Hand-over after the visit to the fisheries institute

They count deep-living fish, which lie too far below the ship for its own sounders. They need a towed underwater body, without propulsion, that carries three echosounders down to the fish. They tow it from their own ship and trim and service it themselves. Volume: one a year.

**Theirs, and fixed**
- Transducers, all looking straight down:
  - 38 kHz: 480 mm across, 200 high, 58 kg.
  - 18 kHz: 380 across, with a 436 flange at its back, 200 high, 34 kg.
  - 120 kHz: 150 across, 100 high, 3.5 kg.
- Tow cable: armoured, 11.4 mm, with a 7 mm core for power and data.
- Deck unit: 300 V DC, 150 W mean draw.

**In the water**
- Depth to 1,000 m, at 3 to 6 knots.
- Level within 3° of pitch and 2° of roll while sounding.
- Through launch, turns and recovery the cable may lead anywhere from 15° aft to 70° forward of upright, and 25° to either side.
- In a swell the cable snatches. The tow point must take five times the body's weight in air.

**On the ship**
- At most 420 kg in air, drained.
- Stowage space, with its cradle on the deck already: 3.4 m long, 0.9 m wide, 1.0 m high.
- Any water that it lifts out must be gone within 10 s, because the crane is rated for the drained body.
- The crew steadies it by hand at the ship's side. Anything made to be held must take a 1 kN pull. Loose lines are about, and must not catch in it.
- It lies on the open deck from -15 °C to 50 °C in the sun, wet with salt.
- They want to reach the electronics at sea with hand tools and with the tow cable still attached.

## Design

## What depth, snatch and speed ask

- 1,000 m is 10 MPa. I plan a proof test at 15 MPa.
- The body comes out at an estimated 370 kg in air, so a snatch is 5 × 370 × 9.81 = 18 kN, along any lead of the cable.
- At 6 knots (3.1 m/s) the flow's pressure is 4.9 kPa. On the round hull's 0.30 m², with an assumed drag coefficient of 0.2, drag is 0.3 kN. It acts 268 mm below the tow axis: 79 N·m, nose down.
- The weight in water, an estimated 211 kg acting 333 mm below the axis, returns only 211 × 9.81 × 0.333 × sin 1° = 12 N·m per degree. Weight alone would let the body pitch over 6°, so it needs a real tail.

## Four choices that set the shape

| Choice | Taken | Rejected, and why |
|---|---|---|
| Transducers | In line along a keel | Side by side: 480 + 436 = 916 mm, over the 900 allowed |
| Hull | Floods; only the electronics are sealed | Sealed: about 580 l lifts 595 kg, more than the 420 kg limit, so it floats |
| Tail | Ring on four fins | Open cross: two level fins show 0.18 m² from above; the ring's upper and lower halves add 0.24 m² each, and it has no tips to catch lines |
| Tow joint | Rolls about the hull's length first, then swings fore and aft | The reverse order: a side stop at 25° would let the arm, at 70° forward, cross the crown, 46 mm above the joint, 46 / cos 70° × tan 25° = 63 mm off centre, against 21 mm |

The hull is 620 mm across. The keel is 500 wide and 1,272 long at its sole, just enough for the 480 transducer.

## A frame that carries, a skin that slides

Two 100 × 50 × 6 angles run fore and aft, joined by four 8 mm cross frames. The transducers hang from a 12 mm deck bolted beneath. A 76 × 4 boom, welded into two of the frames, carries the tail.

The fairing only shapes the flow. It is formed plastic in three shells, screwed to a steel rail at the hull's split. Its ends move 0.08 mm per kelvin against the steel, or 2.8 mm over 35 K. Each shell is therefore fixed amidships, and its other screws stand in slots with 4.5 mm of travel each way. The screws tighten on steel sleeves and not on plastic.

The seam between the upper covers crosses the tow slot, so both covers come off around the cable.

Six openings in the sole total 0.082 m². From a full hull 0.655 m deep, emptying its 0.44 m³ of water takes about 2 × 0.44 / (0.6 × 0.082 × 3.6) = 5 s.

## The tow joint

Nothing is driven; the cable sets both angles. At 2.07 kN in water, with an assumed friction of 0.15 on a 12.5 mm radius, a joint resists by 3.9 N·m. That tilts the body about 0.3°.

The cable's resin socket bears on a seat inside the tow pin, so no weld or bolt of the arm carries the body. From there the 18 kN goes through two cradle sides to two side pins. I allow 138 MPa, about two thirds of the steel's least yield of 205 MPa.

| Place | Working | MPa |
|---|---|---|
| Aft side pin | 11.8 kN × 12 mm / 1,523 mm³ = 93, with 37 of axial pull at the worst lean | 100 |
| Cradle side, at its bush | 5.9 kN × 141 mm on the section less the 32 mm hole = 64, with up to 29 from the forward pull at the worst lean | 70 |
| Cradle screws, forward pull | 17.7 kN / 4 / 52 mm² = 85 in shear, which counts as 85 × √3 in tension. That is over the 138, so the screws must be ordered in class A4-70, with a yield of 450 | 147 |

The aft pin takes all the forward pull, and two gussets tie its tongue back to the side angles. The fore pin floats, so the welded frame may be 3 mm too long or too short. The tongues' eyes are reamed in line after welding. Steel stops end the swings at 20° aft, 80° forward and 30° to each side.

## Dry electronics and their leads

One aluminium tube, 230 outside and 194 inside, holds three transceivers, converter, modem and boards on a single tray. At the seal bore the hoop stress is 2 × 10 × 115² / (115² - 100²) = 82 MPa, or 123 at the proof test, before the local effect of the screw holes in that wall, which must be worked out before that test.

The cable's core runs unbroken through the socket, in a bight that allows both swings, to a splice at rest on the frame. An oil-filled box divides it into power and data. Each housing connector has its own pin count, so no plug fits another's place.

## Pieces and processes at one a year

No piece justifies a die. Most are cut from plate, bar or tube.

| Pieces | Material | Process, and what it asks |
|---|---|---|
| Shells | ASA | Formed over a raised tool: 3° of draft; pockets can't be drawn, so they are routed and backed |
| Pocket blocks | ASA | Printed solid, bonded |
| Sole | HDPE | Routed |
| Frames, rails, tongues, cheeks | Stainless steel 316 | Laser-cut plate, welded |
| Side members, boom | Stainless steel 316 | Cut stock, drilled |
| Handles, stays, nose guard | Stainless steel 316 | Bent bar, welded |
| Joint pins; bushes | Stainless steel 316; phosphor bronze | Turned; wet with sea water, so no seals |
| Tail ring, fins, tray | Aluminium 5052-H32 | Laser-cut, rolled or folded |
| Deck; hub | Aluminium 6061-T6 | Laser-cut; sawn tube and plate, welded |
| Housing tube, caps | Aluminium 6061-T6 | Turned, hard anodised |
| Saddles | Acetal | Routed |
| Six ballast blocks | Cast iron | Sand-cast with 2° of draft |

Glass-epoxy, phenolic and acetal part the aluminium from the steel frame, and zinc anodes protect both. Bought in: connectors, pressure sensor, modules, seals, oil compensator, fasteners.

## Building, trimming and opening

1. Weld the frame, ream the tongues, proof-load them.
2. Slide the tail onto the boom.
3. Bolt up the loaded deck, then strap in the tested housing.
4. Fit ballast, tow joint and cable.
5. Fit the belly, then the fore and aft covers.
6. Hang it in sea water. Two steel weights move along rows of tapped holes and trim it about 2° either way.

For service, twelve cover screws and two seam screws open the top.

## Against the brief

| Target | Verdict |
|---|---|
| Three transducers looking down | All look down, but clear beams aren't shown. The sole overlaps the 38 kHz unit's rim by 25 mm and the 18 kHz unit's by 10; the institute must give the active diameters, to set against windows of 430 and 360, and calibration must show that the beams are clear |
| 1,000 m | To be tested at 15 MPa |
| Level at 3 to 6 knots | To be tested at sea, after the tail's righting moment has been worked out against the 79 N·m |
| Cable, 300 V, 150 W | Cable and voltage met; power not shown: the modules and fan draw 3 × 35 + 5 + 2 = 112 W, which leaves 38 W for controller and losses. At 0.5 A each 10 Ω of tow cable takes 2.5 W, so I need its resistance from the institute |
| Cable lead | Met if the 25° aside is seen from ahead: 20° aft, 80° forward, 30° aside. Measured out of the hull's middle plane at 70° forward, it asks atan(tan 25° / cos 70°) = 54° of roll, and is missed. The institute must say which it means; the second needs a wider slot and other side stops. The arm clears the slot by an estimated 4 mm, to be checked at fitting |
| Snatch of five times the weight | To be tested: the cradle screws need their stronger class, and the other sections worked reach 100 MPa. The tow pin, over three quarters cut away at mid-length for the cable, and fatigue are still to be worked out, then an 18 kN proof load |
| 1 kN on a handhold | To be tested: pulled up or down at mid-grip, which is worse than straight out, a 12 mm bar would reach about 195 MPa (33 N·m on 170 mm³, with its feet held fast), barely under yield and over the 138 I allow. The handles are therefore of 14 mm bar, at 33 N·m / 269 mm³ = 123 MPa, for under 1 kg more; the 8 mm rail, which the pull bends and twists between its frames, has yet to be calculated, and the welds need a pull test |
| 420 kg | Met by estimate: 370 kg |
| 3.4 × 0.9 × 1.0 m | Met: 3.01 × 0.81 × 0.90 m, over the rivet heads |
| Drained in 10 s | To be tested: about 5 s |
| Lines don't catch | To be tested: ring, tail stays and nose guard are there for it |
| -15 to 50 °C, salt | Shell movement met in the cold. The slots allow 4.5 / 0.08 = 56 K, so 76 °C if fitted at 20 °C; the shells' heat in the sun must be measured. Corrosion to be tested |
| Service with the cable on | Met: with the covers off, five plugs and four strap screws free the housing, and six cap screws its tube. At an estimated 38 kg it takes two to lift |

Trade-offs I accept:
- Balanced for sea water, the body hangs nearly 4° nose down in air.
- The ring reaches 57 mm below the sole, so the body can't stand without its cradle.
- Forming thins the shells, to an estimated 4 mm in the covers and 5 in the belly.

The model below still has the 30° side stops. I hold its release until the institute has answered on the side lead, the active diameters and the cable's resistance, and the sums left open above are done.

design.py (build123d, millimetres) builds the pieces and their assembly, and ends with product, the parts list, where each made piece names the folder of its shop programs. Its other words: bodies: what moves as one, the first standing still; joins: how the copies of a body hold; joints: a tree, each at 0 in the pose drawn; holds_by: the pair that keeps a setting, or hand, or load; stops: copies that meet at the end of a range; cables: drawn only; order: each copy with the way it comes from, and how far; show: about six seconds of the product at work; stands: false if it is held, hung or bolted down; yearly: how many are made in a year; spec: the ratings, loads, sizes and flows of such a product. Part 1 of 4:

FILE: design.py
"""A free-flooding towed body that carries three echosounders. +x is forward and +y port."""

import functools
import math

from build123d import *


# Hull: a body of revolution, split at a stainless rail
AXIS_Z, KEEL_DEPTH = 404.5, 345  # the tail ring hangs lower than the keel
SOLE_Z = AXIS_Z - KEEL_DEPTH
HULL_R, NECK_R = 310, 93
NOSE_X, SHOULDER_X, NECK_X = 1142, -100, -1425
NOSE_ARCS = ((200, 40), (420, 25))  # radius and turn
TAIL_R, TAIL_ANGLE, FLARE_R = 2600, 18, 900
WALL, BELLY_WALL = 5, 7
SEAM_X, SEAM_GAP, RIM_GAP = 10, 1, 0.1
KEEL_FORE, KEEL_AFT = (325, 250), (-465, 232)  # centre and radius of each end, at the sole
KEEL_DRAFT, KEEL_BLEND = 3, 50
BLISTER_X = (100, 532)  # ends of the crown
BLISTER_R, BLISTER_Y, BLISTER_Z, BLISTER_SLOPE, BLISTER_CROWN, BLISTER_BLEND = 180, 124, 88, 35, 30, 25
DRAFT = 3  # the blister's lower flank leans in to leave the tool
POCKET_W, POCKET_BACK, POCKET_FLOOR = 24, 7.5, 20  # its back lies so far behind its screw
POCKET_IN, END_POCKET_IN, END_POCKETS_X = 14, 15.5, 1000  # from the skin to the screw; more at nose and tail, where the shell slides askew to its wall
POCKET_LAND, POCKET_LEAD_IN = 8, (0.6, 10)  # the sheet can't be drawn into a pocket, so a block is bonded behind each
FORE_POCKETS, AFT_POCKETS, BELLY_POCKETS = (1054, 620, 40), (-65, -505, -1030), (1078, 590, -35, -550, -1085)
SLIDE_T, SLIDE_BACK, SLIDE_FRONT, SLIDE_CORNER, SLIDE_PLAY, SLIDE_ROOM = 2, 10.5, 12.5, 7, 0.25, 11  # a steel plate on each pocket's floor
SLIDE_SLOT, FIXED_HOLE = (17, 9), 8.4  # the shells are fixed amidships; their ends move 0.08 mm a kelvin, and have 4.5 each way
NOSE_SLIDE, MIDDLE_SLIDE, QUARTER_SLIDE = 46, 90, 103  # from the wall's normal to the slot, which lies along the hull's axis
SHELL_LIFT, SLEEVE_NOTCH = 0.3, (7.75, 17.5, 4.5)  # the sleeve's room in a block: back, width and corner
SHELL_SLEEVE = (6.2, 8, POCKET_FLOOR + SLIDE_T + SHELL_LIFT, 14, 2)  # bore, shank, its length, flange, its thickness
SLOT_X, SLOT_W, SLOT_R = (-135, 385), 112, 30  # it clears the arm and the tow cable over both whole swings
VENT_D, VENT_X, VENT_ANGLE = 25, -1350, 20
AIR_HOLE_D, AIR_HOLES_X, AIR_HOLE_ANGLE = 3, (-93, -177), 70
DRAIN_X, DRAIN_ANGLES = 645, (75, 85)  # under the nose
SEAM_SCREW_X, SEAM_SCREW_ANGLE = -7, 49
SEAM_STRAP_W, SEAM_STRAP_T, SEAM_STRAP_ANGLES, BOND = 80, 5, (32, 76), 0.15
SOLE_T, SOLE_PLAY, SOLE_CORNER = 15, 0.3, 20
SOLE_FLOODS = ((-215, 168, 150, 76), (5, 168, 230, 76), (-205, 0, 110, 160), (60, 0, 56, 160))  # x, y, length, width; the hull empties in 5 s
POST_D, POST_THREAD, POSTS_X, POST_Y = 25, 24, (-235, 10), 100
SOLE_SCREWS_X, SOLE_SCREW_Z = (287, -107, -125, -537), 8
SOLE_PILOT, SOLE_PILOT_DEPTH = 3.3, 17

# Rail, and the bars that are welded to it
RAIL_T, ROD_D = 8, 8
RAIL_W, WELD_GAP, FIT_GAP, TOUCH = 40, 0.1, 0.4, 0.02
HANDLE_D, HANDLE_L, HANDLE_OUT, BAR_BEND, HANDLES_X = 14, 195, 44, 22, (618, 76, -460)
HANDLE_FOOT_L = 25
GUARD_D, GUARD_ROOT_X, GUARD_KNEE, GUARD_TIP = 12, 1100, (1174, 46, 11), (1236, 0, -4)
STUB_L, STUB_DIP = 24, 15
STAY_D, STAY_ROOT_X, STAY_LAP, STAY_EYE, STAY_FLAT, STAY_END = 10, -905, 35, (-1466, 222), 36, 12

# Tail
RING_D, RING_T, RING_X, CHORD = 804, 4, -1450, 300
HUB_D, FIN_T, FIN_BEND, FIN_FLANGE, FIN_HOLE = 180, 4, 5, 30, 19
RIVET_D, RIVETS_X, FIN_SCREWS_X = 5, (25, 87.5, 150, 212.5, 275), (50, 150, 250)  # from the trailing edge
HUB_WALL, HUB_DISC_T, HUB_FLOOD_D, HUB_GAP = 10, 10, 16, 5
HUB_SLEEVE_D, HUB_SLEEVE_WALL, HUB_SLEEVE_L, SLEEVE_DRAIN, CROSS_BOLTS_X = 100, 6, 470, (-1600, 10), (-1352, -1398)
BOOM_BUSH_L, BOOM_BUSH_PLAY, TAIL_ANODE = 50, 0.4, (20, 30, 9)
BOOM_D, BOOM_WALL, BOOM_X, CRUTCH_X = 76, 4, (-1748, -100), -1200
RIM_BREAK = 0.5  # on the rims of ring, drum, sleeve and boom, where hands fend the tail off

# Glass-epoxy bushes that part aluminium from stainless steel: bore, shank, its length, flange, its thickness
DECK_BUSH, CROSS_BUSH, STAY_BUSH, INSULATOR_PLAY, STAY_SHIM_T = (12.5, 16, 12, 24, 3), (10.5, 14, 6, 22, 3), (6.4, 9, 4, 16, 1.5), 0.2, 1

# Transducers and their deck
FACE_Z, SOUNDER_H, SOUNDER_PCD = SOLE_Z + SOLE_T + 1, 200, 410
MAIN_X, MAIN_D, MAIN_WINDOW = KEEL_FORE[0], 480, 430
LOW_X, LOW_D, LOW_FLANGE, LOW_BOSS_Y = KEEL_AFT[0], 380, (436, 25), 70
HIGH_X, HIGH_D, HIGH_H, HIGH_FLANGE, HIGH_PCD = -60, 150, 100, (204, 20), 178
BOSS_D, BOOT_Z, BOOT_L, CLAMP_T, PILLAR_D, PILLAR_THREAD = 44, 26, 70, 10, 20, 20
DECK_Z, DECK_T = FACE_Z + SOUNDER_H, 12
DECK_OUTLINE = ((538, 225), (108, 225), (108, 122), (-272, 122), (-272, 225), (-480, 225), (-660, 192))  # its waist clears the keel ballast
DECK_WINDOW, DECK_HOLES = (120, 50), ((250, 95, 80), (400, 95, 80), (470, 0, 90), (65, 55, 60), (-205, 0, 70))
DECK_TOP = DECK_Z + DECK_T

# Frame
SHIM_T, MEMBER_W, MEMBER_H, MEMBER_T, MEMBER_Y, MEMBER_X, BOLT_Y = 2.5, 50, 100, 6, 190, (-660, 925), 167
MEMBER_Z = DECK_TOP + SHIM_T
FOOT_Z, MEMBER_TOP = MEMBER_Z + MEMBER_T, MEMBER_Z + MEMBER_H
FRAME_T, AFT_FRAME_X, BOW_FRAME_X, DECK_BOLTS_X = 8, -590, 640, (-635, -295, 130, 520)
FRAME_ARCH, FRAME_EAR, FRAME_SNIPE, AFT_FRAME_TOP, TOW_FRAME_HALF, PLUG_WINDOW = 20, 14, 10, 70, 100, 200
GUSSET_T, GUSSET_L, GUSSET_TIP, GUSSET_Y, GUSSET_TOP, HAND_HOLE = 5, 280, 20, 28, AXIS_Z + 262, (105, 75, 100)
GROMMET, GROMMET_LIP = (38, 50, 56), 3  # bore, hole and rim: a cable plug passes through
GROMMETS_AT, LEAD_CLIPS, LEAD_CLIP = ((78, -50), (-78, -50), (-122, 0)), ((80, 122), (0, 122)), (22, 16)  # the clips of core and splice; their ear and height
BLOCK, BLOCK_DRAFT, KEEL_BALLAST_X, NOSE_BALLAST_X, STACK_X = (370, 80, 50), 2, -82, (686, 850), 768  # the stack is two blocks high
TRIM_WEIGHT, TRIM_SCREWS, TRIM_HOLES_X, TRIM_X, TRIM_Z = (300, 30, 40), 200, range(-495, 806, 100), 105, MEMBER_Z + 30
ANODE_D, ANODE_H, ANODE_SEAT, DECK_ANODE, FRAME_ANODE = 70, 20, 10, (-545, 90), (125, -45)

# Tow joint: a cardan under the crown, whose axes cross. A cradle rolls between two tongues, and the arm swings in the cradle
TOW_X, TOW_Z, TOW_AFT, TOW_FORWARD, SIDE_SWING = 17, AXIS_Z + 268, 20, 80, 30
PIN_D, PIN_PLAY, PIN_HEAD, PIN_THREAD, PIN_PITCH, BARREL_D, BARREL_L = 25, 0.06, 6, 18, 1.5, 64, 58
PIN_SPIGOT, PIN_RELIEF, PIN_EDGE, THRUST_T, THRUST_BORE, THRUST_EDGE = 5.5, 3, 0.3, 8, 18.1, 0.4
BUSH_SEAT, BUSH_RIM, BUSH_L, BUSH_FLANGE, BUSH_PLAY, BUSH_PRESS, END_PLAY = 32, 42, 9, 2, 0.2, 0.08, 0.5
LINK_X, LINK_T, LINK_R, LINK_BELLY, LINK_BELLY_X, LINK_SCREW_Z, LINK_THREAD = (-110, 236), 12, 32, 66, (-50, 170), 21, 21
END_T, TENON, TENON_PLAY, FINGER_W, FINGER_ROOT, FINGER_L, FORE_FLOAT = 19, 18, 0.2, 30, 55, 105, 3
LINK_BREAK = 0.5  # round both faces of a cradle's side, which the hand meets in the slot; it also leads the tenons into their notches
STOP_BAR, STOP_BARS_Z, SIDE_STOP = 25, (46, 135), (180, 85, 15)
TONGUE_T, TONGUE_W, TONGUE_DROP, TONGUE_TAB, ROUGH_EYE = 19, 140, 45, (60, 10), 29
JOINT_PLATE = 20  # tongues and link ends are faced from it on both sides, so the end play doesn't hang on the plate as rolled
THRUST_GAP = BUSH_FLANGE + END_PLAY
LINK_Y, TOW_FRAME_TOP = BARREL_L / 2 + THRUST_GAP, TOW_Z - TONGUE_DROP
TONGUES_X = (TOW_X + LINK_X[0] - END_T - THRUST_GAP, TOW_X + LINK_X[1] + END_T + THRUST_GAP + FORE_FLOAT)  # their inner faces
TOW_FRAMES_X = (TONGUES_X[0] - FRAME_T / 2, TONGUES_X[1] + FRAME_T / 2)
CASTLE_FLATS, CASTLE_NUT, CASTLE_H, CASTLE_SLOT, SPLIT_PIN = 27, 15, 21, 4.5, 4  # DIN 935 M18 x 1.5

# Tow arm
ARM_LEAN, ARM_L, CHEEK_T, CHEEK_GAP, CHEEK_TOP, CHEEK_FOOT, CHEEK_KNEE = 10, 220, 5, 12, 98, 116, 33
ARM_ROW, ARM_BOLTS_Z = 37, (185, 135, 85)
ARM_BOLTS = [(ARM_ROW, z) for z in ARM_BOLTS_Z] + [(-ARM_ROW, z) for z in ARM_BOLTS_Z[:2]]
CHEEK_ROOT, JAW_FOOT, JAW_OUT, JAW_BELL, JAW_PLAY, SPACER_D = 88, 116, 47, (100, 25), 0.5, 18
CHEEK_BELL, BELL_W, BELL_EDGE = ((100, 15), (2, 30)), 32, 6  # the cheeks' share of the bell mouth: radius and turn of flare and lip

# Termination: a resin socket to EN 13411-4 for an armoured cable of 11.4
TOW_CABLE_D, CORE_D, TOW_LEAD_D, SOCKET_D, SOCKET_PLAY, SOCKET_L, SOCKET_SEAT = 11.4, 7, 9, 36, 0.2, 70, 14
CONE_NECK, CONE_MOUTH, CONE_L, SOCKET_GROOVE = 13, 28, 58, (9, 2)
CORE_BOOT_CUP, CORE_BOOT_WALL, CORE_BOOT_ROOT, CORE_BOOT_BEND, SPLICE = 14, 2, 20, (50, 45), (22, 110, 20)  # the splice: diameter, length, tapers

# Pressure housing
HOUSING_X, HOUSING_Z, TUBE_L, TUBE_D, TUBE_BORE, SEAL_BORE, SEAL_LAND = 350, AXIS_Z + 45, 650, 230, 194, 200, 34
CAP_D, CAP_T, PLUG_L, PLUG_PLAY, PLUG_LEAD_IN, LEAD_IN = 244, 20, 30, 0.1, 3, 5
CORD, GROOVE_D, GROOVE_W, GROOVES_Z = 5, 192, 6.7, (10, 21)
CAP_PCD, CAP_SCREWS, JACK_ANGLES, CAP_BORE, CAP_THREAD, SHANK_RELIEF = 215, range(30, 360, 60), (0, 180), (12, 7), 30, 4
DOWEL, DOWEL_PRESS, KEY_HOLE, KEY_OUT, KEY_ANGLE, BOND_WASHER = (6, 16), 0.03, 6.1, 5, 60, (11, 6.4, 0.7)
BLIND_THREAD, BLIND_DRILL = 13, 17
PORT_THREAD, PORT_PITCH, PORT_DRILL = 15.875, 1.411, 14.5  # 5/8-18 UNF bulkhead connectors
GAS_THREAD, GAS_PITCH, GAS_DRILL = 13.157, 1.337, 11.8  # G1/4, for the depth sensor and the vent plug
PORT_DEPTH, PORT_SHANK, PORT_OUT, CABLE_PLUG_L = 22, 19, 28, 60
PORTS = {"low": (55, 35), "main": (0, 62), "high": (-55, 35), "power": (-45, -50), "data": (0, -66)}
PORT_PINS, CONTACT = {"low": 2, "power": 3, "data": 4, "tow": 6, "main": 8, "high": 10}, (2, 8)  # no plug fits another's connector
SENSOR_PORT, VENT_PORT, PROBE_AT, EARTH_STUD = (45, -50), (0, 65), (28, -82), (-28, -82)
EARTH_WASHER_T, EARTH_LUG_T, EARTH_LUG_L, EARTH_BARREL = 0.6, 0.8, 9, 8
SADDLES_X, SADDLE_T, SADDLE_H, SADDLE_SNIPE, SEAT_D, SEAT_W = (555, 905), 30, 75, 5, 226, 31
SADDLE_SLEEVE, SADDLE_HOLE, BARREL_NUT, BARREL_NUT_DOWN = (19, 3), 19.5, 16, 20
STRAP_T, STRAP_BEND, STRAP_SCREW_Y, STRAP_HALF, STRAP_GAP, STRAP_HOLE_DEPTH = 5, 6.5, 138, 150, 2, 35
LINER_T, LINER_ANGLES, SQUEEZE = 5, (10, 170), 0.5  # solid rubber

# Electronics tray, from the aft cap's inner face
TRAY_L, TRAY_W, TRAY_T, TRAY_BEND, TRAY_FLANGE, TRAY_SCREWS = 560, 160, 6, 9, 36, (40, -22)
DISC_D, DISC_T, DISC_RETURN, MODULE_BASE, MODULE_EAR = 192.5, 12, (-62, 50), 4.5, 14
DISC_RING, DISC_GROOVE = 185, 185.5  # the tube's bore squeezes the ring by 15 %
FAN, FAN_T, FAN_BORE, FAN_PITCH, FAN_Z = 60, 15, 57, 50, 50
TRANSCEIVER, TRANSCEIVERS_X, SOCKET_Z, SOCKET_OUT = (150, 100, 45), (140, 300, 460), 22, 8
CONVERTER, CONVERTER_X, MODEM, MODEM_X = (120, 70, 28), 85, (100, 84, 28), 480
BOARD_T, BOARD_EDGE, STANDOFF_L, STANDOFF_D = 1.6, 5, 12, 4.2
POWER_BOARD, POWER_X, CONTROLLER, CONTROLLER_X = (130, 110), 225, (110, 90), 360
POWER_PLUGS = {"J1": (-54, 0), "J2": (-30, 46), "J3": (0, 46), "J4": (30, 46), "J5": (54, -22), "J6": (54, 18)}
CONTROLLER_PLUGS = {"J1": (-46, -22), "J2": (46, 0), "J3": (-20, -38), "J4": (5, -38)}

# Oil-filled junction box
BOX, BOX_AT, BOX_WALL, BOX_FLOOR, BOX_CORNER, BOX_SCREWS = (130, 100, 60), (-405, -88), 15, 10, 15, (110, 80)
GLANDS, TOW_PORT = {"power": (-20, 21), "data": (20, 21)}, (0, 42)
GASKET_T, LID_T, SLEEVE_D, SLEEVE_WALL, SLEEVE_HOLE = 5, 15, 9, 1, 9.2
LID_Z = BOX[2] + 0.8 * GASKET_T  # four turned sleeves set the seal's squeeze
COMPENSATOR, LID_PORTS, LID_STUD = (50, 60), ((20, 0), (-32, 17), (-32, -17)), 12  # compensator, fill and bleed; their studs end within the lid, and trap no air
OIL_WAY, CHARGE, CHARGE_Z = 6, (40, 24), 19  # the compensator's bore and stroke as charged: 30 of its 50 ml
FILL_THREAD, FILL_PITCH, FILL_L, FILL_CAP = 16, 2, 26, (20, 17, 12)  # a test coupling to ISO 15171-2; its cap's diameter, height and thread
TERMINAL, TERMINAL_X, TERMINAL_SCREWS = (20, 62, 24), -20, 52
CLIPS_X, CLIP_EAR, CLIP_H, LEAD_D = (-350, -265), 18, BOOT_Z - DECK_T, 11

CLEAR = {3: 3.2, 4: 4.5, 5: 5.5, 6: 6.6, 8: 9, 10: 11, 12: 13}
TAP_DRILL = {4: 3.3, 5: 4.2, 6: 5, 8: 6.8, 10: 8.5, 16: 14.5}
WASHERS = {6: (6.4, 12, 1.6), 8: (8.4, 16, 1.6), 10: (10.5, 20, 2), 12: (13, 24, 2.5)}
COUNTERSUNK_HEADS = {8: (17.92, 5)}  # head, key
COVER_Z, BELLY_Z = AXIS_Z + RAIL_T / 2, AXIS_Z - RAIL_T / 2
BELLY_H = BELLY_Z - SOLE_Z
SIDES = (1, -1)
UP = (Align.CENTER, Align.CENTER, Align.MIN)
DOWN = (Align.CENTER, Align.CENTER, Align.MAX)


# ---------------------------------------------------------------- geometry


def sin(a):
    return math.sin(math.radians(a))


def cos(a):
    return math.cos(math.radians(a))


def tan(a):
    return math.tan(math.radians(a))


def asin(v):
    return math.degrees(math.asin(v))


def polar(r, a, centre=(0, 0)):
    return (centre[0] + r * cos(a), centre[1] + r * sin(a))


def on_circle(d, angles, centre=(0, 0)):
    return [polar(d / 2, a, centre) for a in angles]


def corners(length, width, centre=(0, 0)):
    return [(centre[0] + i * length / 2, centre[1] + j * width / 2) for i in SIDES for j in SIDES]


def mirrored(half):
    """A whole outline from its right half, which runs upward."""
    return [*half, *((-u, v) for u, v in reversed(half))]


def aim(point, way):
    """The place at a point whose z points that way."""
    return Plane(origin=point, z_dir=way).location


def lifted(place, z):
    return place * Pos(0, 0, z)


def holes(places, d):
    with Locations(*places):
        Circle(d / 2, mode=Mode.SUBTRACT)


def bore(places, d, depth, pilot=0, pilot_depth=0):
    """Holes down from each place; a tapped one goes on at its tap drill's size."""
    with Locations(*places):
        Cylinder(d / 2, depth, align=DOWN, mode=Mode.SUBTRACT)
        if pilot:
            Cylinder(pilot / 2, pilot_depth, align=DOWN, mode=Mode.SUBTRACT)


def turned(profile):
    with BuildPart() as p:
        with BuildSketch(Plane.XZ):
            Polygon(*profile, align=None)
        revolve(axis=Axis.Z)
    return p.part


def tube(d, wall, length):
    with BuildPart() as p:
        with BuildSketch():
            Circle(d / 2)
            Circle(d / 2 - wall, mode=Mode.SUBTRACT)
        extrude(amount=length)
    return p.part


def chamfered_tube(d, wall, length):
    """Along x, with both rims broken inside and outside."""
    with BuildPart() as p:
        add(Plane.YZ * tube(d, wall, length))
        chamfer(p.edges().filter_by(GeomType.CIRCLE), RIM_BREAK)
    return p.part


def top_hat(inner, d, length, flange, t):
    """Its flange bears on z = 0."""
    return turned([(inner / 2, -length), (d / 2, -length), (d / 2, 0), (flange / 2, 0), (flange / 2, t), (inner / 2, t)])


def tapped_post(d, length, thread, depth):
    with BuildPart() as p:
        Cylinder(d / 2, length, align=UP)
        chamfer(p.edges().filter_by(GeomType.CIRCLE), 1)
        bore([aim((0, 0, length), (0, 0, 1)), aim((0, 0, 0), (0, 0, -1))], thread, depth, TAP_DRILL[thread], depth + 5)
    return p.part


def bent_bar(points, d):
    with BuildPart() as p:
        with BuildLine() as path:
            FilletPolyline(*points, radius=BAR_BEND)
        with BuildSketch(Plane(origin=points[0], z_dir=Vector(points[1]) - Vector(points[0]))):
            Circle(d / 2)
        sweep(path=path.wire())
    return p.part


def folded(points, t, radius):
    """The section of a sheet folded along a middle line, with that inside radius."""
    line = [Vector(q) for q in points]
    ways = [(b - a).normalized() for a, b in zip(line, line[1:])]
    lefts = [Vector(-w.Y, w.X) for w in ways]
    mitres = [lefts[0], *((a + b) / (1 + a.dot(b)) for a, b in zip(lefts, lefts[1:])), lefts[-1]]
    edge = {side: [q + m * side * t / 2 for q, m in zip(line, mitres)] for side in SIDES}
    with BuildSketch() as s:
        Polygon(*edge[-1], *reversed(edge[1]), align=None)
        for k, (a, b) in enumerate(zip(ways, ways[1:]), 1):
            for side in SIDES:
                fillet(s.vertices().sort_by_distance(edge[side][k])[0], radius + t * (a.cross(b).Z * side < 0))
    return s.sketch


def arc_band(inner, t, start, end):
    with BuildSketch() as s:
        with BuildLine():
            arcs = [CenterArc((0, 0), r, start, end - start) for r in (inner, inner + t)]
            for k in (0, 1):
                Line(arcs[0] @ k, arcs[1] @ k)
        make_face()
    return s.sketch


# ---------------------------------------------------------------- hull lines


def along(run, share, inset=0):
    start, normal, size, turn = run
    if turn:
        radius = math.copysign(size, turn)
        return polar(radius - inset, normal + turn * share, polar(-radius, normal, start))
    return polar(-inset, normal, polar(size * share, normal + 90, start))


@functools.cache
def hull_runs():
    """The hull's outline from nose to neck, as (start, normal there, radius or length, turn); a straight has no turn."""
    runs, at, normal = [], (NOSE_X, 0), 0

    def go(size, turn=0):
        nonlocal at, normal
        runs.append((at, normal, size, turn))
        at, normal = along(runs[-1], 1), normal + turn

    for radius, turn in NOSE_ARCS:
        go(radius, turn)
    go((HULL_R - at[1]) / (1 - sin(normal)), 90 - normal)
    go(at[0] - SHOULDER_X)
    go(TAIL_R, TAIL_ANGLE)
    go((at[1] - NECK_R - FLARE_R * (1 - cos(TAIL_ANGLE))) / sin(TAIL_ANGLE))
    go(FLARE_R, -TAIL_ANGLE)
    go(at[0] - NECK_X)
    return runs


def station(x, inset=0):
    """The point that lies inset inside the hull's outline at x, and the outline's normal: (x, y, degrees)."""
    run = next(r for r in hull_runs() if along(r, 1)[0] <= x + 1e-6)
    start, normal, size, turn = run
    if turn:
        share = (math.degrees(math.acos(cos(normal) + (x - start[0]) / math.copysign(size, turn))) - normal) / turn
    else:
        share = (start[0] - x) / (size * sin(normal))
    return (*along(run, share, inset), normal + turn * share)


def draw_outline(inset, past=0):
    """Draws the hull's outline from the nose to past the neck's end, and gives its two ends."""
    *runs, neck = hull_runs()
    for run in runs:
        start, middle, end = (along(run, share, inset) for share in (0, 0.5, 1))
        if run[3]:
            ThreePointArc(start, middle, end)
        else:
            Line(start, end)
    end = (NECK_X - past, NECK_R - inset)
    Line(along(neck, 0, inset), end)
    return (NOSE_X - inset, 0), end


KEEL_NORMAL = 90 + asin((KEEL_FORE[1] - KEEL_AFT[1]) / (KEEL_FORE[0] - KEEL_AFT[0]))


def keel_plan(inset):
    (fore, r1), (aft, r2) = KEEL_FORE, KEEL_AFT
    with BuildSketch() as s:
        with BuildLine():
            bow = CenterArc((fore, 0), r1 - inset, -KEEL_NORMAL, 2 * KEEL_NORMAL)
            stern = CenterArc((aft, 0), r2 - inset, KEEL_NORMAL, 360 - 2 * KEEL_NORMAL)
            Line(bow @ 1, stern @ 0)
            Line(stern @ 1, bow @ 0)
        make_face()
    return s.sketch


def sole_screw_places():
    """On the keel's outside, square to its wall; the sole is at z = 0."""
    places, (aft, r) = [], KEEL_AFT
    for x in SOLE_SCREWS_X:
        normal = max(KEEL_NORMAL, 90 - asin(min((x - aft) / r, 0)))
        y = (r - (x - aft) * cos(normal)) / sin(normal)
        x, y = polar(SOLE_SCREW_Z * tan(KEEL_DRAFT), normal, (x, y))
        places += [aim((x, side * y, SOLE_SCREW_Z), (cos(normal), side * sin(normal), -tan(KEEL_DRAFT))) for side in SIDES]
    return places


def pocket_in(x):
    return END_POCKET_IN if abs(x) > END_POCKETS_X else POCKET_IN


def bolt_places(stations):
    """On the rim, port and starboard; x points outward."""
    return [Location((x, side * y, 0), side * normal) for x, y, normal in (station(s, pocket_in(s)) for s in stations) for side in SIDES]


def radial(x, r, angle):
    """On both flanks, so many degrees above the split, pointing outward."""
    return [aim((x, side * r * cos(angle), r * sin(angle)), (0, side * cos(angle), sin(angle))) for side in SIDES]




def hull_body(inset, past):
    with BuildPart() as p:
        with BuildSketch(Plane.XZ.rotated((180, 0, 0))):
            with BuildLine():
                nose, end = draw_outline(inset, past)
                Polyline(end, (end[0], 0), nose)
            make_face()
        revolve(axis=Axis.X)
    return p.part


def blister_body(inset):
    """The port blister about its own axis: a barrel with sloped ends, on a flat flank."""
    depth, flank = 50, BLISTER_Z - 12
    run, lead, r = depth / tan(BLISTER_SLOPE), inset * tan(BLISTER_SLOPE / 2), BLISTER_R - inset
    x0, x1 = BLISTER_X[0] + lead, BLISTER_X[1] - lead
    with BuildPart() as p:
        with BuildSketch() as s:
            Polygon((x0 - run, 0), (x1 + run, 0), (x1 + run, r - depth), (x1, r), (x0, r), (x0 - run, r - depth), align=None)
            fillet(s.vertices().group_by(Axis.Y)[-1], BLISTER_CROWN - inset)
        revolve(axis=Axis.X, revolution_arc=90)
        extrude(s.sketch, amount=flank, dir=(0, 0, -1))
    return p.part


@functools.cache
def cover_body(inset, past):
    """The upper fairing as a solid, inset from its outside; it runs on past its open edges."""
    port = Location((0, BLISTER_Y, BLISTER_Z), (DRAFT, 0, 0)) * blister_body(inset)
    with BuildPart() as p:
        add(hull_body(inset, past))
        add([port, port.mirror(Plane.XZ)])
        fillet(p.edges(Select.NEW), BLISTER_BLEND + inset)
        split(bisect_by=Plane.XY.offset(-past), keep=Keep.TOP)
    return p.part


@functools.cache
def belly_body(inset, past):
    """The lower fairing as a solid, keel up."""
    with BuildPart() as p:
        add(hull_body(inset, past))
        for z in (BELLY_H + 60, 20):
            with BuildSketch(Plane.XY.offset(z)):
                add(keel_plan(inset + (z - BELLY_H) * tan(KEEL_DRAFT)))
        loft(ruled=True)
        fillet(p.edges(Select.NEW), KEEL_BLEND + inset)
        split(bisect_by=Plane.XY.offset(-past), keep=Keep.TOP)
        split(bisect_by=Plane.XY.offset(BELLY_H + past), keep=Keep.BOTTOM)
    return p.part


POCKET_CENTRE = POCKET_W / 2 - POCKET_BACK


def cut_pockets(places):
    """A round-backed slot down to each screw's seat."""
    with BuildPart(mode=Mode.PRIVATE) as slot:
        with BuildSketch(Plane.XY.offset(POCKET_FLOOR)):
            SlotCenterPoint((END_POCKET_IN, 0), (POCKET_CENTRE, 0), POCKET_W)
        extrude(amount=HULL_R / 2)
    add([place * slot.part for place in places], mode=Mode.SUBTRACT)


def pierce(places, d):
    """Holes through the fairing's wall."""
    with Locations(*places):
        Cylinder(d / 2, 2 * BELLY_WALL + 2, mode=Mode.SUBTRACT)


@functools.cache
def cover_skin():
    with BuildPart() as p:
        add(cover_body(0, 0))
        add(cover_body(WALL, 1), mode=Mode.SUBTRACT)
        split(bisect_by=Plane.XY.offset(RIM_GAP), keep=Keep.TOP)
        with BuildSketch(Plane.XY.offset(HULL_R)):
            with Locations((sum(SLOT_X) / 2, 0)):
                RectangleRounded(SLOT_X[1] - SLOT_X[0], SLOT_W, SLOT_R)
        extrude(amount=3 * WALL, both=True, mode=Mode.SUBTRACT)
    return p.part


def make_fore_cover():
    with BuildPart() as p:
        add(cover_skin())
        split(bisect_by=Plane.YZ.offset(SEAM_X + SEAM_GAP / 2), keep=Keep.TOP)
        cut_pockets(bolt_places(FORE_POCKETS))
    return p.part


AIR_HOLES = [place for x in AIR_HOLES_X for place in radial(x, HULL_R - 1, AIR_HOLE_ANGLE)]


def make_aft_cover():
    with BuildPart() as p:
        add(cover_skin())
        split(bisect_by=Plane.YZ.offset(SEAM_X - SEAM_GAP / 2), keep=Keep.BOTTOM)
        cut_pockets(bolt_places(AFT_POCKETS))
        pierce(radial(SEAM_SCREW_X, HULL_R, SEAM_SCREW_ANGLE), CLEAR[4])
        pierce(radial(VENT_X, NECK_R, VENT_ANGLE), VENT_D)
        pierce(AIR_HOLES, AIR_HOLE_D)
    return p.part


BELLY_AT, SOLE_AT = Location((0, 0, BELLY_Z), (180, 0, 0)), Pos(0, 0, SOLE_Z)
DRAINS = [place for angle in DRAIN_ANGLES for place in radial(DRAIN_X, HULL_R - 1, angle)]


def make_belly():
    with BuildPart() as p:
        add(belly_body(0, 0))
        add(belly_body(BELLY_WALL, 1), mode=Mode.SUBTRACT)
        split(bisect_by=Plane.XY.offset(RIM_GAP), keep=Keep.TOP)
        cut_pockets(bolt_places(BELLY_POCKETS))
        pierce([BELLY_AT.inverse() * SOLE_AT * place for place in sole_screw_places()], CLEAR[4])
        pierce(DRAINS, VENT_D)
    return p.part


def seat_plan(back, front, width, corner):
    """It reaches out from behind a pocket's screw, and is rounded at the back."""
    with BuildSketch() as s:
        with Locations((-back, 0)):
            Rectangle(back + front, width, align=(Align.MIN, Align.CENTER))
        fillet(s.vertices().group_by(Axis.X)[0], corner)
    return s.sketch


def pocket_block(x, wall):
    """It backs a pocket, fits either side, and is bonded while the rail holds it in place. Its foot is undercut for the plate and the sleeve's travel."""
    _, y, normal = station(x)
    girth, depth = y / sin(normal), pocket_in(x) + POCKET_BACK + POCKET_LAND
    height = round(math.sqrt((girth - wall) ** 2 - (girth - depth + 3) ** 2))
    room, (back, width, corner) = seat_plan(SLIDE_BACK + SLIDE_PLAY, POCKET_W, POCKET_W, SLIDE_CORNER + SLIDE_PLAY), SLEEVE_NOTCH
    with BuildPart() as blank:
        with Locations((pocket_in(x), 0, 0)):
            Box(depth, POCKET_W / 2 + POCKET_LAND, height, align=(Align.MAX, Align.MIN, Align.MIN))
        extrude(seat_plan(back, POCKET_W, width, corner), amount=POCKET_FLOOR, mode=Mode.SUBTRACT)
        extrude(Pos(0, 0, POCKET_FLOOR) * room, amount=SLIDE_ROOM, mode=Mode.SUBTRACT)
        extrude(Pos(0, 0, POCKET_FLOOR + SLIDE_ROOM) * room, amount=SLIDE_CORNER, taper=40, mode=Mode.SUBTRACT)
        cut_pockets([Location()])
    halves = []
    for place in bolt_places([x]):
        with BuildPart() as half:
            add(place * blank.part)
            add(hull_body(wall + BOND, 0), mode=Mode.INTERSECT)
        halves.append(place.inverse() * half.part)
    with BuildPart() as p:
        add(min(halves, key=lambda half: round(half.volume)))
        foot = p.faces().sort_by(Axis.Z)[0]
        chamfer(foot.edges().sort_by(Axis.X)[-1], *POCKET_LEAD_IN, reference=foot)
        mirror(about=Plane.XZ)
    return p.part


def make_upper_nose_block():
    return pocket_block(FORE_POCKETS[0], WALL)


def make_upper_middle_block():
    return pocket_block(FORE_POCKETS[1], WALL)


def make_upper_shoulder_block():
    return pocket_block(AFT_POCKETS[1], WALL)


def make_upper_tail_block():
    return pocket_block(AFT_POCKETS[2], WALL)


def make_lower_nose_block():
    return pocket_block(BELLY_POCKETS[0], BELLY_WALL)


def make_lower_middle_block():
    return pocket_block(BELLY_POCKETS[1], BELLY_WALL)


def make_lower_shoulder_block():
    return pocket_block(BELLY_POCKETS[3], BELLY_WALL)


def make_lower_tail_block():
    return pocket_block(BELLY_POCKETS[4], BELLY_WALL)


def pocket_plate(angle=None):
    """It spreads a screw's load over the floor of the pocket, and guides the shell on the sleeve; turned over, it fits the other side."""
    with BuildPart() as p:
        with BuildSketch():
            add(seat_plan(SLIDE_BACK, SLIDE_FRONT, POCKET_W - 2 * SLIDE_PLAY, SLIDE_CORNER))
            if angle:
                SlotOverall(*SLIDE_SLOT, rotation=-angle, mode=Mode.SUBTRACT)
            else:
                holes([(0, 0)], FIXED_HOLE)
        extrude(amount=SLIDE_T / 2, both=True)
    return p.part


def make_fixed_plate():
    return pocket_plate()


def make_nose_slide():
    return pocket_plate(NOSE_SLIDE)


def make_middle_slide():
    return pocket_plate(MIDDLE_SLIDE)


def make_quarter_slide():
    return pocket_plate(QUARTER_SLIDE)


def make_shell_sleeve():
    """The screw is drawn to 4 N m on it, and not on the plastic; the pocket's plate hangs on its flange, and slides there."""
    return top_hat(*SHELL_SLEEVE)


SEAM_STRAP_R = HULL_R - WALL - BOND - SEAM_STRAP_T


def make_seam_strap():
    with BuildPart() as p:
        with BuildSketch(Plane.YZ):
            add(arc_band(SEAM_STRAP_R, SEAM_STRAP_T, *SEAM_STRAP_ANGLES))
        extrude(amount=SEAM_STRAP_W / 2, both=True)
        pierce(radial(0, SEAM_STRAP_R, SEAM_SCREW_ANGLE)[:1], 4)
    return p.part


SOLE_WINDOWS = ((MAIN_X, MAIN_WINDOW), (LOW_X, LOW_D - 20), (HIGH_X, HIGH_D))
POSTS, POST_L = [(x, side * POST_Y) for x in POSTS_X for side in SIDES], DECK_Z - SOLE_Z - SOLE_T
POST_SCREWS = [aim((x, y, 0), (0, 0, -1)) for x, y in POSTS]


def make_sole():
    with BuildPart() as p:
        with BuildSketch():
            add(keel_plan(BELLY_WALL + SOLE_PLAY))
            for x, d in SOLE_WINDOWS:
                holes([(x, 0)], d)
            for x, y, length, width in SOLE_FLOODS:
                with Locations(*{(x, y), (x, -y)}):
                    RectangleRounded(length, width, SOLE_CORNER, mode=Mode.SUBTRACT)
        extrude(amount=SOLE_T)
        bore(sole_screw_places(), SOLE_PILOT, BELLY_WALL + SOLE_PILOT_DEPTH)
        with Locations(*POST_SCREWS):
            CounterSinkHole(CLEAR[8] / 2, COUNTERSUNK_HEADS[8][0] / 2, SOLE_T, 90)
    return p.part


def make_sole_post():
    """Four hang the sole, and the water that stands on it, from the deck; they stand about the belly's fixed point."""
    return tapped_post(POST_D, POST_L, 8, POST_THREAD)


# ---------------------------------------------------------------- rail and bars

ROD_OUT = WELD_GAP + ROD_D / 2
RAIL_HOLES = [station(x, pocket_in(x))[:2] for x in FORE_POCKETS + AFT_POCKETS + BELLY_POCKETS]


def make_rail():
    with BuildPart() as p:
        with BuildSketch():
            with BuildLine():
                for outer, inner in zip(draw_outline(0), draw_outline(RAIL_W)):
                    Line(outer, inner)
            make_face()
            holes(RAIL_HOLES, 6)
        extrude(amount=RAIL_T / 2, both=True)
    return p.part


def make_rub_rod():
    with BuildPart() as p:
        with BuildLine() as path:
            nose, _ = draw_outline(-ROD_OUT)
        with BuildSketch(Plane(origin=nose, z_dir=(0, 1, 0))):
            Circle(ROD_D / 2)
        sweep(path=path.wire())
    return p.part


HANDLE_LINE = [(-HANDLE_L / 2, 0, 0), (-HANDLE_L / 2, HANDLE_OUT, 0), (HANDLE_L / 2, HANDLE_OUT, 0), (HANDLE_L / 2, 0, 0)]


def make_handle():
    return bent_bar(HANDLE_LINE, HANDLE_D)


def handle_place(x):
    """Both feet stand on the port rub rod."""
    ends = [x + way * HANDLE_L / 2 * sin(station(x)[2]) for way in (-1, 1)]
    a, b = (Vector(station(end)[:2]) for end in ends)
    square = 90 + math.degrees(math.atan2(b.Y - a.Y, b.X - a.X))
    a, b = (Vector(station(end, -ROD_OUT - ROD_D / 2 - TOUCH - HANDLE_D / 2 * abs(sin(station(end)[2] - square)))[:2]) for end in ends)
    return Plane(origin=(a + b) / 2, x_dir=b - a, z_dir=(0, 0, 1)).location


def make_handle_foot():
    # the crook at each end of a handle is too tight for the bender, and is a short bar of its own
    with BuildPart() as p:
        Cylinder(HANDLE_D / 2, HANDLE_FOOT_L)
    return p.part


def handle_feet(x):
    """They lie along the port rub rod, ahead of a handle and behind it, and butt on its legs; each is welded to both."""
    handle, reach, feet = Plane(handle_place(x)), (HANDLE_L + HANDLE_D + HANDLE_FOOT_L) / 2, []
    for way in SIDES:
        u, v, normal = station(x + way * reach * sin(station(x)[2]), -ROD_OUT - (ROD_D + HANDLE_D) / 2 - TOUCH)
        middle, axis = Vector(u, v), Vector(sin(normal), -cos(normal))
        square = axis.dot(handle.x_dir)
        end = abs(handle.to_local_coords(middle).X) - HANDLE_FOOT_L / 2 * square - HANDLE_D / 2 * axis.cross(handle.x_dir).length
        feet.append(aim(middle - axis * way * (end - (HANDLE_L + HANDLE_D) / 2 - TOUCH) / square, axis))
    return feet


GUARD_HALF = [(*station(GUARD_ROOT_X, -ROD_OUT - (ROD_D + GUARD_D) / 2 - TOUCH)[:2], 0), GUARD_KNEE]
GUARD_LINE = [(x - NOSE_X, y, z) for x, y, z in (*GUARD_HALF, GUARD_TIP, *((x, -y, z) for x, y, z in reversed(GUARD_HALF)))]


def make_nose_guard():
    return bent_bar(GUARD_LINE, GUARD_D)


def make_nose_stub():
    with BuildPart() as p:
        Cylinder(ROD_D / 2, STUB_L, align=UP)
    return p.part


STAY_FLAT_T, STAY_FLAT_W = 0.4 * STAY_D, 1.96 * STAY_D
STAY_Z = (FIN_T + STAY_FLAT_T) / 2 + STAY_SHIM_T
*STAY_KNEE, STAY_NORMAL = station(STAY_ROOT_X, -ROD_OUT - math.sqrt(((ROD_D + STAY_D) / 2 + TOUCH) ** 2 - STAY_Z**2))
STAY_WAY = Vector(*STAY_KNEE) - Vector(*STAY_EYE)
STAY_L, STAY_HEADING = STAY_WAY.length + STAY_END, math.degrees(math.atan2(STAY_WAY.Y, STAY_WAY.X))
STAY_LINE = [(0, 0, 0), (STAY_L, 0, 0), (*polar(STAY_LAP, STAY_NORMAL - 90 - STAY_HEADING, (STAY_L, 0)), 0)]


def make_stay():
    """From its hammered end to the crook that lies along the rub rod; it keeps lines out of the tail."""
    round_from = STAY_FLAT + 1.2 * STAY_D
    with BuildPart() as p:
        with BuildSketch(Plane.YZ):
            Rectangle(STAY_FLAT_W, STAY_FLAT_T)
        extrude(amount=STAY_FLAT)
        with BuildSketch(Plane.YZ.offset(STAY_FLAT)):
            Rectangle(STAY_FLAT_W, STAY_FLAT_T)
        with BuildSketch(Plane.YZ.offset(round_from)):
            with BuildLine():
                for start in range(45, 360, 90):
                    CenterArc((0, 0), STAY_D / 2, start, 90)
            make_face()
        loft(ruled=True)
        add(bent_bar([(round_from, 0, 0), *STAY_LINE[1:]], STAY_D))
        bore([(STAY_END, 0, STAY_D / 2)], CLEAR[6], STAY_D)
    return p.part


# ---------------------------------------------------------------- tail: its pieces lie along x, from the trailing edge

TAIL_X = RING_X - CHORD
RING_R = RING_D / 2 - RING_T
FIN_GAP = 0.2  # a flat flange inside a round ring
TIP_R, ROOT_R = RING_R - FIN_GAP - FIN_T / 2, (HUB_D + FIN_T) / 2
TIP_ANGLE, ROOT_ANGLE = asin(FIN_HOLE / TIP_R), asin(FIN_HOLE / ROOT_R)
FIN_LINE = [
    polar(-FIN_FLANGE, ROOT_ANGLE, (0, ROOT_R / cos(ROOT_ANGLE))),
    (0, ROOT_R / cos(ROOT_ANGLE)),
    (0, TIP_R / cos(TIP_ANGLE)),
    polar(FIN_FLANGE, -TIP_ANGLE, (0, TIP_R / cos(TIP_ANGLE))),
]
QUARTERS = [Rotation(a, 0, 0) for a in (0, 90, 180, 270)]


def rivet_places():
    return [radial(x, RING_D / 2, 90 - TIP_ANGLE)[0] for x in RIVETS_X]


def fin_screw_places(r):
    return [radial(x, r, 90 - ROOT_ANGLE)[1] for x in FIN_SCREWS_X]


def make_upright_fin():
    """A Z of sheet."""
    with BuildPart() as p:
        with BuildSketch(Plane.YZ):
            add(folded(FIN_LINE, FIN_T, FIN_BEND))
        extrude(amount=CHORD)
        bore(rivet_places(), RIVET_D + 0.1, RING_T + 2 * FIN_T)
        bore(fin_screw_places(HUB_D / 2 + 2 * FIN_T), CLEAR[6], 3 * FIN_T)
    return p.part


def make_fin():
    """A level one, with the hole for its stay."""
    with BuildPart() as p:
        add(make_upright_fin())
        bore([aim((STAY_EYE[0] - TAIL_X, FIN_T, STAY_EYE[1]), (0, 1, 0))], STAY_BUSH[1] + INSULATOR_PLAY, 2 * FIN_T)
    return p.part


def make_tail_ring():
    with BuildPart() as p:
        add(chamfered_tube(RING_D, RING_T, CHORD))
        bore([turn * place for turn in QUARTERS for place in rivet_places()], RIVET_D + 0.1, 2 * RING_T)
    return p.part


HUB_L, HUB_PCD = NECK_X - HUB_GAP - TAIL_X, (HUB_D + HUB_SLEEVE_D) / 2 - HUB_WALL
TAIL_ANODES = on_circle(HUB_PCD, (0, 180))


def make_hub_drum():
    with BuildPart() as p:
        add(chamfered_tube(HUB_D, HUB_WALL, HUB_L))
        bore([turn * place for turn in QUARTERS for place in fin_screw_places(HUB_D / 2)], 6, HUB_WALL + 1)
    return p.part


def make_hub_disc():
    with BuildPart() as p:
        with BuildSketch():
            Circle(HUB_D / 2 - HUB_WALL - FIT_GAP / 2)
            Circle((HUB_SLEEVE_D + FIT_GAP) / 2, mode=Mode.SUBTRACT)
            holes(on_circle(HUB_PCD, (90, 270)), HUB_FLOOD_D)
            holes(TAIL_ANODES, 8)
        extrude(amount=HUB_DISC_T)
    return p.part


def make_tail_anode():
    d, length, stud = TAIL_ANODE
    return turned([(0, -stud), (4, -stud), (4, 0), (d / 2, 0), (d / 2, length - 2), (d / 2 - 2, length), (0, length)])


def cross_holes(start, d):
    return [(x - start, 0, d / 2) for x in CROSS_BOLTS_X]


def make_hub_sleeve():
    with BuildPart() as p:
        add(chamfered_tube(HUB_SLEEVE_D, HUB_SLEEVE_WALL, HUB_SLEEVE_L))
        bore(cross_holes(TAIL_X, HUB_SLEEVE_D), CROSS_BUSH[1] + INSULATOR_PLAY, HUB_SLEEVE_D)
        bore([(SLEEVE_DRAIN[0] - TAIL_X, 0, HUB_SLEEVE_D / 2)], SLEEVE_DRAIN[1], HUB_SLEEVE_D)
    return p.part


BOOM_BUSH = (HUB_SLEEVE_D - 2 * (HUB_SLEEVE_WALL + BOND), BOOM_D + BOOM_BUSH_PLAY, BOOM_BUSH_L)


def make_boom_bush():
    """One is bonded into each end of the sleeve: the tail doesn't touch the boom, and the gap between them can be rinsed."""
    d, inner, length = BOOM_BUSH
    with BuildPart() as p:
        add(tube(d, (d - inner) / 2, length))
        chamfer(p.edges().filter_by(GeomType.CIRCLE), 1)
    return p.part


BOOM_L = BOOM_X[1] - BOOM_X[0]


def make_boom():
    """It is welded into two frames, which take the tail's moment as a couple; it floods and drains by its open ends."""
    with BuildPart() as p:
        add(chamfered_tube(BOOM_D, BOOM_WALL, BOOM_L))
        bore(cross_holes(BOOM_X[0], BOOM_D), CROSS_BUSH[0], BOOM_D)
    return p.part

# ---------------------------------------------------------------- frame: the cross plates are drawn about the hull's axis


def frame_outline(x, top, arch=FRAME_ARCH):
    """It stands in the side members, with a slot over each upright, and carries the rails on its ears."""
    ear, inside = station(x)[1] - FRAME_EAR, station(x)[1] - RAIL_W - 4
    inner, outer, crest = MEMBER_Y - MEMBER_T - FIT_GAP, MEMBER_Y + FIT_GAP, MEMBER_TOP + FIT_GAP
    foot = [(MEMBER_Y - MEMBER_W - arch, FOOT_Z + arch), (MEMBER_Y - MEMBER_W, FOOT_Z)] if arch else []
    slot = [(inner - FRAME_SNIPE, FOOT_Z), (inner, FOOT_Z + FRAME_SNIPE), (inner, crest), (outer, crest), (outer, MEMBER_TOP - MEMBER_H / 2)]
    side = [(ear, BELLY_Z - 20), (ear, BELLY_Z), (inside, BELLY_Z), (inside, COVER_Z + 10)]
    return mirrored([(y, z - AXIS_Z) for y, z in (*foot, *slot, *side, *top)])


def make_aft_frame():
    with BuildPart() as p:
        with BuildSketch():
            Polygon(*frame_outline(AFT_FRAME_X, [(AFT_FRAME_TOP, AXIS_Z + AFT_FRAME_TOP)]), align=None)
            holes([(0, 0)], BOOM_D + FIT_GAP)
            holes([FRAME_ANODE], 8)
        extrude(amount=FRAME_T / 2, both=True)
    return p.part


def tow_frame(*openings):
    """The notch in its top edge locates a tongue."""
    with BuildPart() as p:
        with BuildSketch():
            Polygon(*frame_outline(SHOULDER_X, [(TOW_FRAME_HALF, TOW_FRAME_TOP)]), align=None)
            with Locations((0, TOW_FRAME_TOP - AXIS_Z)):
                Rectangle(TONGUE_TAB[0] + FIT_GAP, 2 * TONGUE_TAB[1] + FIT_GAP, mode=Mode.SUBTRACT)
            for places, d in openings:
                holes(places, d)
        extrude(amount=FRAME_T / 2, both=True)
    return p.part


def make_aft_tow_frame():
    return tow_frame((GROMMETS_AT, GROMMET[1]), ([(0, 0)], BOOM_D + FIT_GAP), (LEAD_CLIPS, 6))


def make_fore_tow_frame():
    """The housing's plugs stand in its window."""
    return tow_frame(([(0, HOUSING_Z - AXIS_Z)], PLUG_WINDOW))


GUSSET_FOOT = Vector(TOW_FRAMES_X[0] - FRAME_T / 2 - TOUCH, MEMBER_Y - MEMBER_T / 2, MEMBER_TOP + TOUCH)
GUSSET_RISE = Vector(GUSSET_FOOT.X, GUSSET_Y, GUSSET_TOP) - GUSSET_FOOT


def make_gusset():
    """It ties the aft tongue, which takes all the forward pull, back to a side member; a spanner reaches the nuts through it."""
    slant, step = GUSSET_RISE.length, TONGUE_T - FRAME_T
    under = slant * (TOW_FRAME_TOP - GUSSET_T - GUSSET_FOOT.Z) / GUSSET_RISE.Z
    with BuildPart() as p:
        with BuildSketch():
            Polygon((0, 0), (GUSSET_L, 0), (GUSSET_L, GUSSET_TIP), (step + GUSSET_TIP, slant), (step, slant), (step, under), (0, under), align=None)
            holes([HAND_HOLE[:2]], HAND_HOLE[2])
        extrude(amount=GUSSET_T / 2, both=True)
    return p.part


def make_grommet():
    inner, hole, rim = (d / 2 for d in GROMMET)
    return turned([(r, side * z) for side in SIDES for r, z in [(inner, FRAME_T / 2 + GROMMET_LIP), (rim - 2, FRAME_T / 2 + GROMMET_LIP), (rim, FRAME_T / 2), (hole, FRAME_T / 2)][::side]])


def make_bow_frame():
    with BuildPart() as p:
        with BuildSketch():
            Polygon(*frame_outline(BOW_FRAME_X, [], arch=0), align=None)
            holes([(0, HOUSING_Z - AXIS_Z)], TUBE_D + 12)
        extrude(amount=FRAME_T / 2, both=True)
    return p.part


def make_boom_crutch():
    r = station(CRUTCH_X)[1] - BELLY_WALL - 4
    with BuildPart() as p:
        with BuildSketch():
            with Locations((0, -RAIL_T / 2)):
                Circle(r)
                Rectangle(2 * r, r, align=(Align.CENTER, Align.MIN), mode=Mode.SUBTRACT)
            holes([(0, 0)], BOOM_D + FIT_GAP)
            holes(on_circle(r + BOOM_D / 2, (230, 310)), 20)
        extrude(amount=FRAME_T / 2, both=True)
    return p.part


KEEL_BOLTS_X = [KEEL_BALLAST_X + way * BOLT_Y for way in SIDES]


def member_holes(way):
    return [(way * x, MEMBER_Y - BOLT_Y, MEMBER_T) for x in (*DECK_BOLTS_X, *KEEL_BOLTS_X, *NOSE_BALLAST_X, STACK_X, *SADDLES_X)]


def trim_holes(way):
    return [aim((way * x, 0, TRIM_Z - MEMBER_Z), (0, -1, 0)) for x in TRIM_HOLES_X]


def side_member(way):
    """An unequal angle with its long leg upright; the port one lies end for end."""
    with BuildPart() as p:
        with BuildSketch(Plane.YZ.offset(way * MEMBER_X[0])):
            Polygon((0, 0), (MEMBER_W, 0), (MEMBER_W, MEMBER_T), (MEMBER_T, MEMBER_T), (MEMBER_T, MEMBER_H), (0, MEMBER_H), align=None)
        extrude(amount=way * (MEMBER_X[1] - MEMBER_X[0]))
        bore(member_holes(way), CLEAR[12], MEMBER_T)
        bore(trim_holes(way), 6, MEMBER_T)
    return p.part


def make_port_member():
    return side_member(-1)


def make_starboard_member():
    return side_member(1)


# ---------------------------------------------------------------- deck, transducers, ballast

SOUNDER_BOLTS = on_circle(SOUNDER_PCD, range(30, 360, 60))
HIGH_BOLTS = on_circle(HIGH_PCD, range(45, 360, 90))
PILLAR_L = SOUNDER_H - HIGH_H
CLIPS = [(x, LOW_BOSS_Y - CLIP_EAR) for x in CLIPS_X]
DECK_TAPS = {6: [*corners(*BOX_SCREWS, BOX_AT), *CLIPS], 8: [DECK_ANODE]}


def moved(places, x):
    return [(u + x, v) for u, v in places]


def make_deck():
    with BuildPart() as p:
        with BuildSketch() as s:
            Polygon(*DECK_OUTLINE, *((x, -y) for x, y in reversed(DECK_OUTLINE)), align=None)
            fillet(s.vertices(), 20)
            with Locations((MAIN_X - BOOT_L / 3, 0), (LOW_X + BOOT_L / 3, LOW_BOSS_Y), (HIGH_X + BOOT_L / 3, 0)):
                SlotOverall(*DECK_WINDOW, mode=Mode.SUBTRACT)
            for x, y, d in DECK_HOLES:
                holes({(x, y), (x, -y)}, d)
            holes(moved(SOUNDER_BOLTS, MAIN_X) + moved(SOUNDER_BOLTS, LOW_X) + moved(HIGH_BOLTS, HIGH_X), CLEAR[10])
            holes([(x, side * BOLT_Y) for x in DECK_BOLTS_X for side in SIDES], DECK_BUSH[1] + 2 * INSULATOR_PLAY)
            holes(POSTS, CLEAR[8])
            for d, places in DECK_TAPS.items():
                holes(places, d)
        extrude(amount=DECK_T)
    return p.part


def cable_boot(y):
    """The moulded lead-out on a transducer's back; it points to +x."""
    with Locations((0, y, SOUNDER_H)):
        Cylinder(BOSS_D / 2, BOOT_Z + 13, align=UP)
    with Locations(aim((0, y, SOUNDER_H + BOOT_Z), (1, 0, 0))):
        Cone(12, 7, BOOT_L, align=UP)


def make_main_transducer():
    with BuildPart() as p:
        Cylinder(MAIN_D / 2, SOUNDER_H, align=UP)
        fillet(p.edges().filter_by(GeomType.CIRCLE), 10)
        cable_boot(0)
        bore([(x, y, SOUNDER_H) for x, y in SOUNDER_BOLTS], 10, 22)
    return p.part


def flanged_transducer(d, height, flange, bolts):
    with BuildPart() as p:
        Cylinder(d / 2, height, align=UP)
        fillet(p.edges().sort_by(Axis.Z)[0], 8)
        with BuildSketch(Plane.XY.offset(height)):
            Circle(flange[0] / 2)
            holes(bolts, CLEAR[10])
        extrude(amount=-flange[1])
    return p.part


def make_low_transducer():
    with BuildPart() as p:
        add(flanged_transducer(LOW_D, SOUNDER_H, LOW_FLANGE, SOUNDER_BOLTS))
        cable_boot(LOW_BOSS_Y)
    return p.part


def make_high_transducer():
    with BuildPart() as p:
        add(flanged_transducer(HIGH_D, HIGH_H, HIGH_FLANGE, HIGH_BOLTS))
        with Locations((0, 0, HIGH_H)):
            Cone(14, 7, BOOT_L / 2, align=UP)
    return p.part


def clamp_ring(d, flange, bolts, hole):
    with BuildPart() as p:
        with BuildSketch():
            Circle(flange[0] / 2)
            holes([(0, 0)], d + 2)
            holes(bolts, hole)
        extrude(amount=CLAMP_T)
    return p.part


def make_large_clamp_ring():
    return clamp_ring(LOW_D, LOW_FLANGE, SOUNDER_BOLTS, 10)


def make_small_clamp_ring():
    return clamp_ring(HIGH_D, HIGH_FLANGE, HIGH_BOLTS, CLEAR[10])


def make_pillar():
    return tapped_post(PILLAR_D, PILLAR_L, 10, PILLAR_THREAD)


def ballast_casting(stock=0):
    with BuildPart() as p:
        with BuildSketch():
            RectangleRounded(*BLOCK[:2], 10)
        extrude(amount=BLOCK[2] + stock, taper=BLOCK_DRAFT)
    return p.part


def make_ballast_block():
    with BuildPart() as p:
        add(ballast_casting())
        bore([(way * BOLT_Y, 0, BLOCK[2]) for way in SIDES], CLEAR[12], BLOCK[2])
    return p.part


TRIM_WEIGHT_HOLES = [(way * TRIM_SCREWS / 2, 0, TRIM_WEIGHT[2]) for way in SIDES]


def make_trim_weight():
    """The blocks level the body in sea water; one of these on each side member, moved along its row of holes, trims it 2 deg either way."""
    with BuildPart() as p:
        Box(*TRIM_WEIGHT, align=UP)
        bore(TRIM_WEIGHT_HOLES, CLEAR[6], TRIM_WEIGHT[2])
    return p.part


def make_anode():
    with BuildPart() as p:
        Cone(ANODE_D / 2, ANODE_D / 2 - 6, ANODE_H, align=UP)
        bore([(0, 0, ANODE_H)], 18, ANODE_H - ANODE_SEAT, CLEAR[8], ANODE_H)
    return p.part


# ---------------------------------------------------------------- tow joint and arm, about the tow pin


def make_tongue():
    """Its tab stands in the notch of a tow frame. Both are welded on a mandrel, and their eyes are then reamed in one pass."""
    with BuildPart() as p:
        with BuildSketch():
            with BuildLine():
                foot = (TONGUE_W / 2, -TONGUE_DROP)
                flank = math.degrees(math.acos(LINK_R / math.hypot(*foot)) + math.atan2(foot[1], foot[0]))
                head = CenterArc((0, 0), LINK_R, flank, 180 - 2 * flank)
                Polyline(head @ 1, (-foot[0], foot[1]), foot, head @ 0)
            make_face()
            with Locations((0, -TONGUE_DROP)):
                Rectangle(*TONGUE_TAB, align=(Align.CENTER, Align.MAX))
            holes([(0, 0)], BUSH_SEAT)
        extrude(amount=TONGUE_T / 2, both=True)
    return p.part


def make_side_stop():
    """A link end's finger lands flat on its flanks at the ends of the side swing."""
    width, height, t = SIDE_STOP
    root, reach = polar(FINGER_W / 2, SIDE_SWING), FINGER_L + 3
    lip, corner = (polar(length, SIDE_SWING - 90, root) for length in ((TONGUE_DROP + root[1]) / cos(SIDE_SWING), reach))
    half = [(width / 2, -TONGUE_DROP - height), (width / 2, -TONGUE_DROP), lip, corner]
    with BuildPart() as p:
        with BuildSketch():
            with BuildLine():
                Polyline(*((-y, z) for y, z in reversed(half)), *half)
                ThreePointArc(corner, (0, -math.hypot(*corner)), (-corner[0], corner[1]))
            make_face()
        extrude(amount=t / 2, both=True)
    return p.part


CHEEK_TAPER = math.degrees(math.atan2((CHEEK_FOOT - CHEEK_TOP) / 2, ARM_L - CHEEK_KNEE))
STOP_BARS = [
    Rotation(0, lean, 0) * Location((way * (CHEEK_FOOT / 2 - (z - CHEEK_KNEE) * tan(CHEEK_TAPER)), 0, z), (0, -way * CHEEK_TAPER, 0)) * Pos(way * STOP_BAR / 2, 0, 0)
    for way, lean, z in zip((-1, 1), (-TOW_AFT, TOW_FORWARD), STOP_BARS_Z)
]
ENDS_X = (LINK_X[0] - END_T / 2, LINK_X[1] + END_T / 2)
LINK_HOLES = [*((x, side * LINK_SCREW_Z) for x in ENDS_X for side in SIDES), *((bar.position.X, bar.position.Z) for bar in STOP_BARS)]
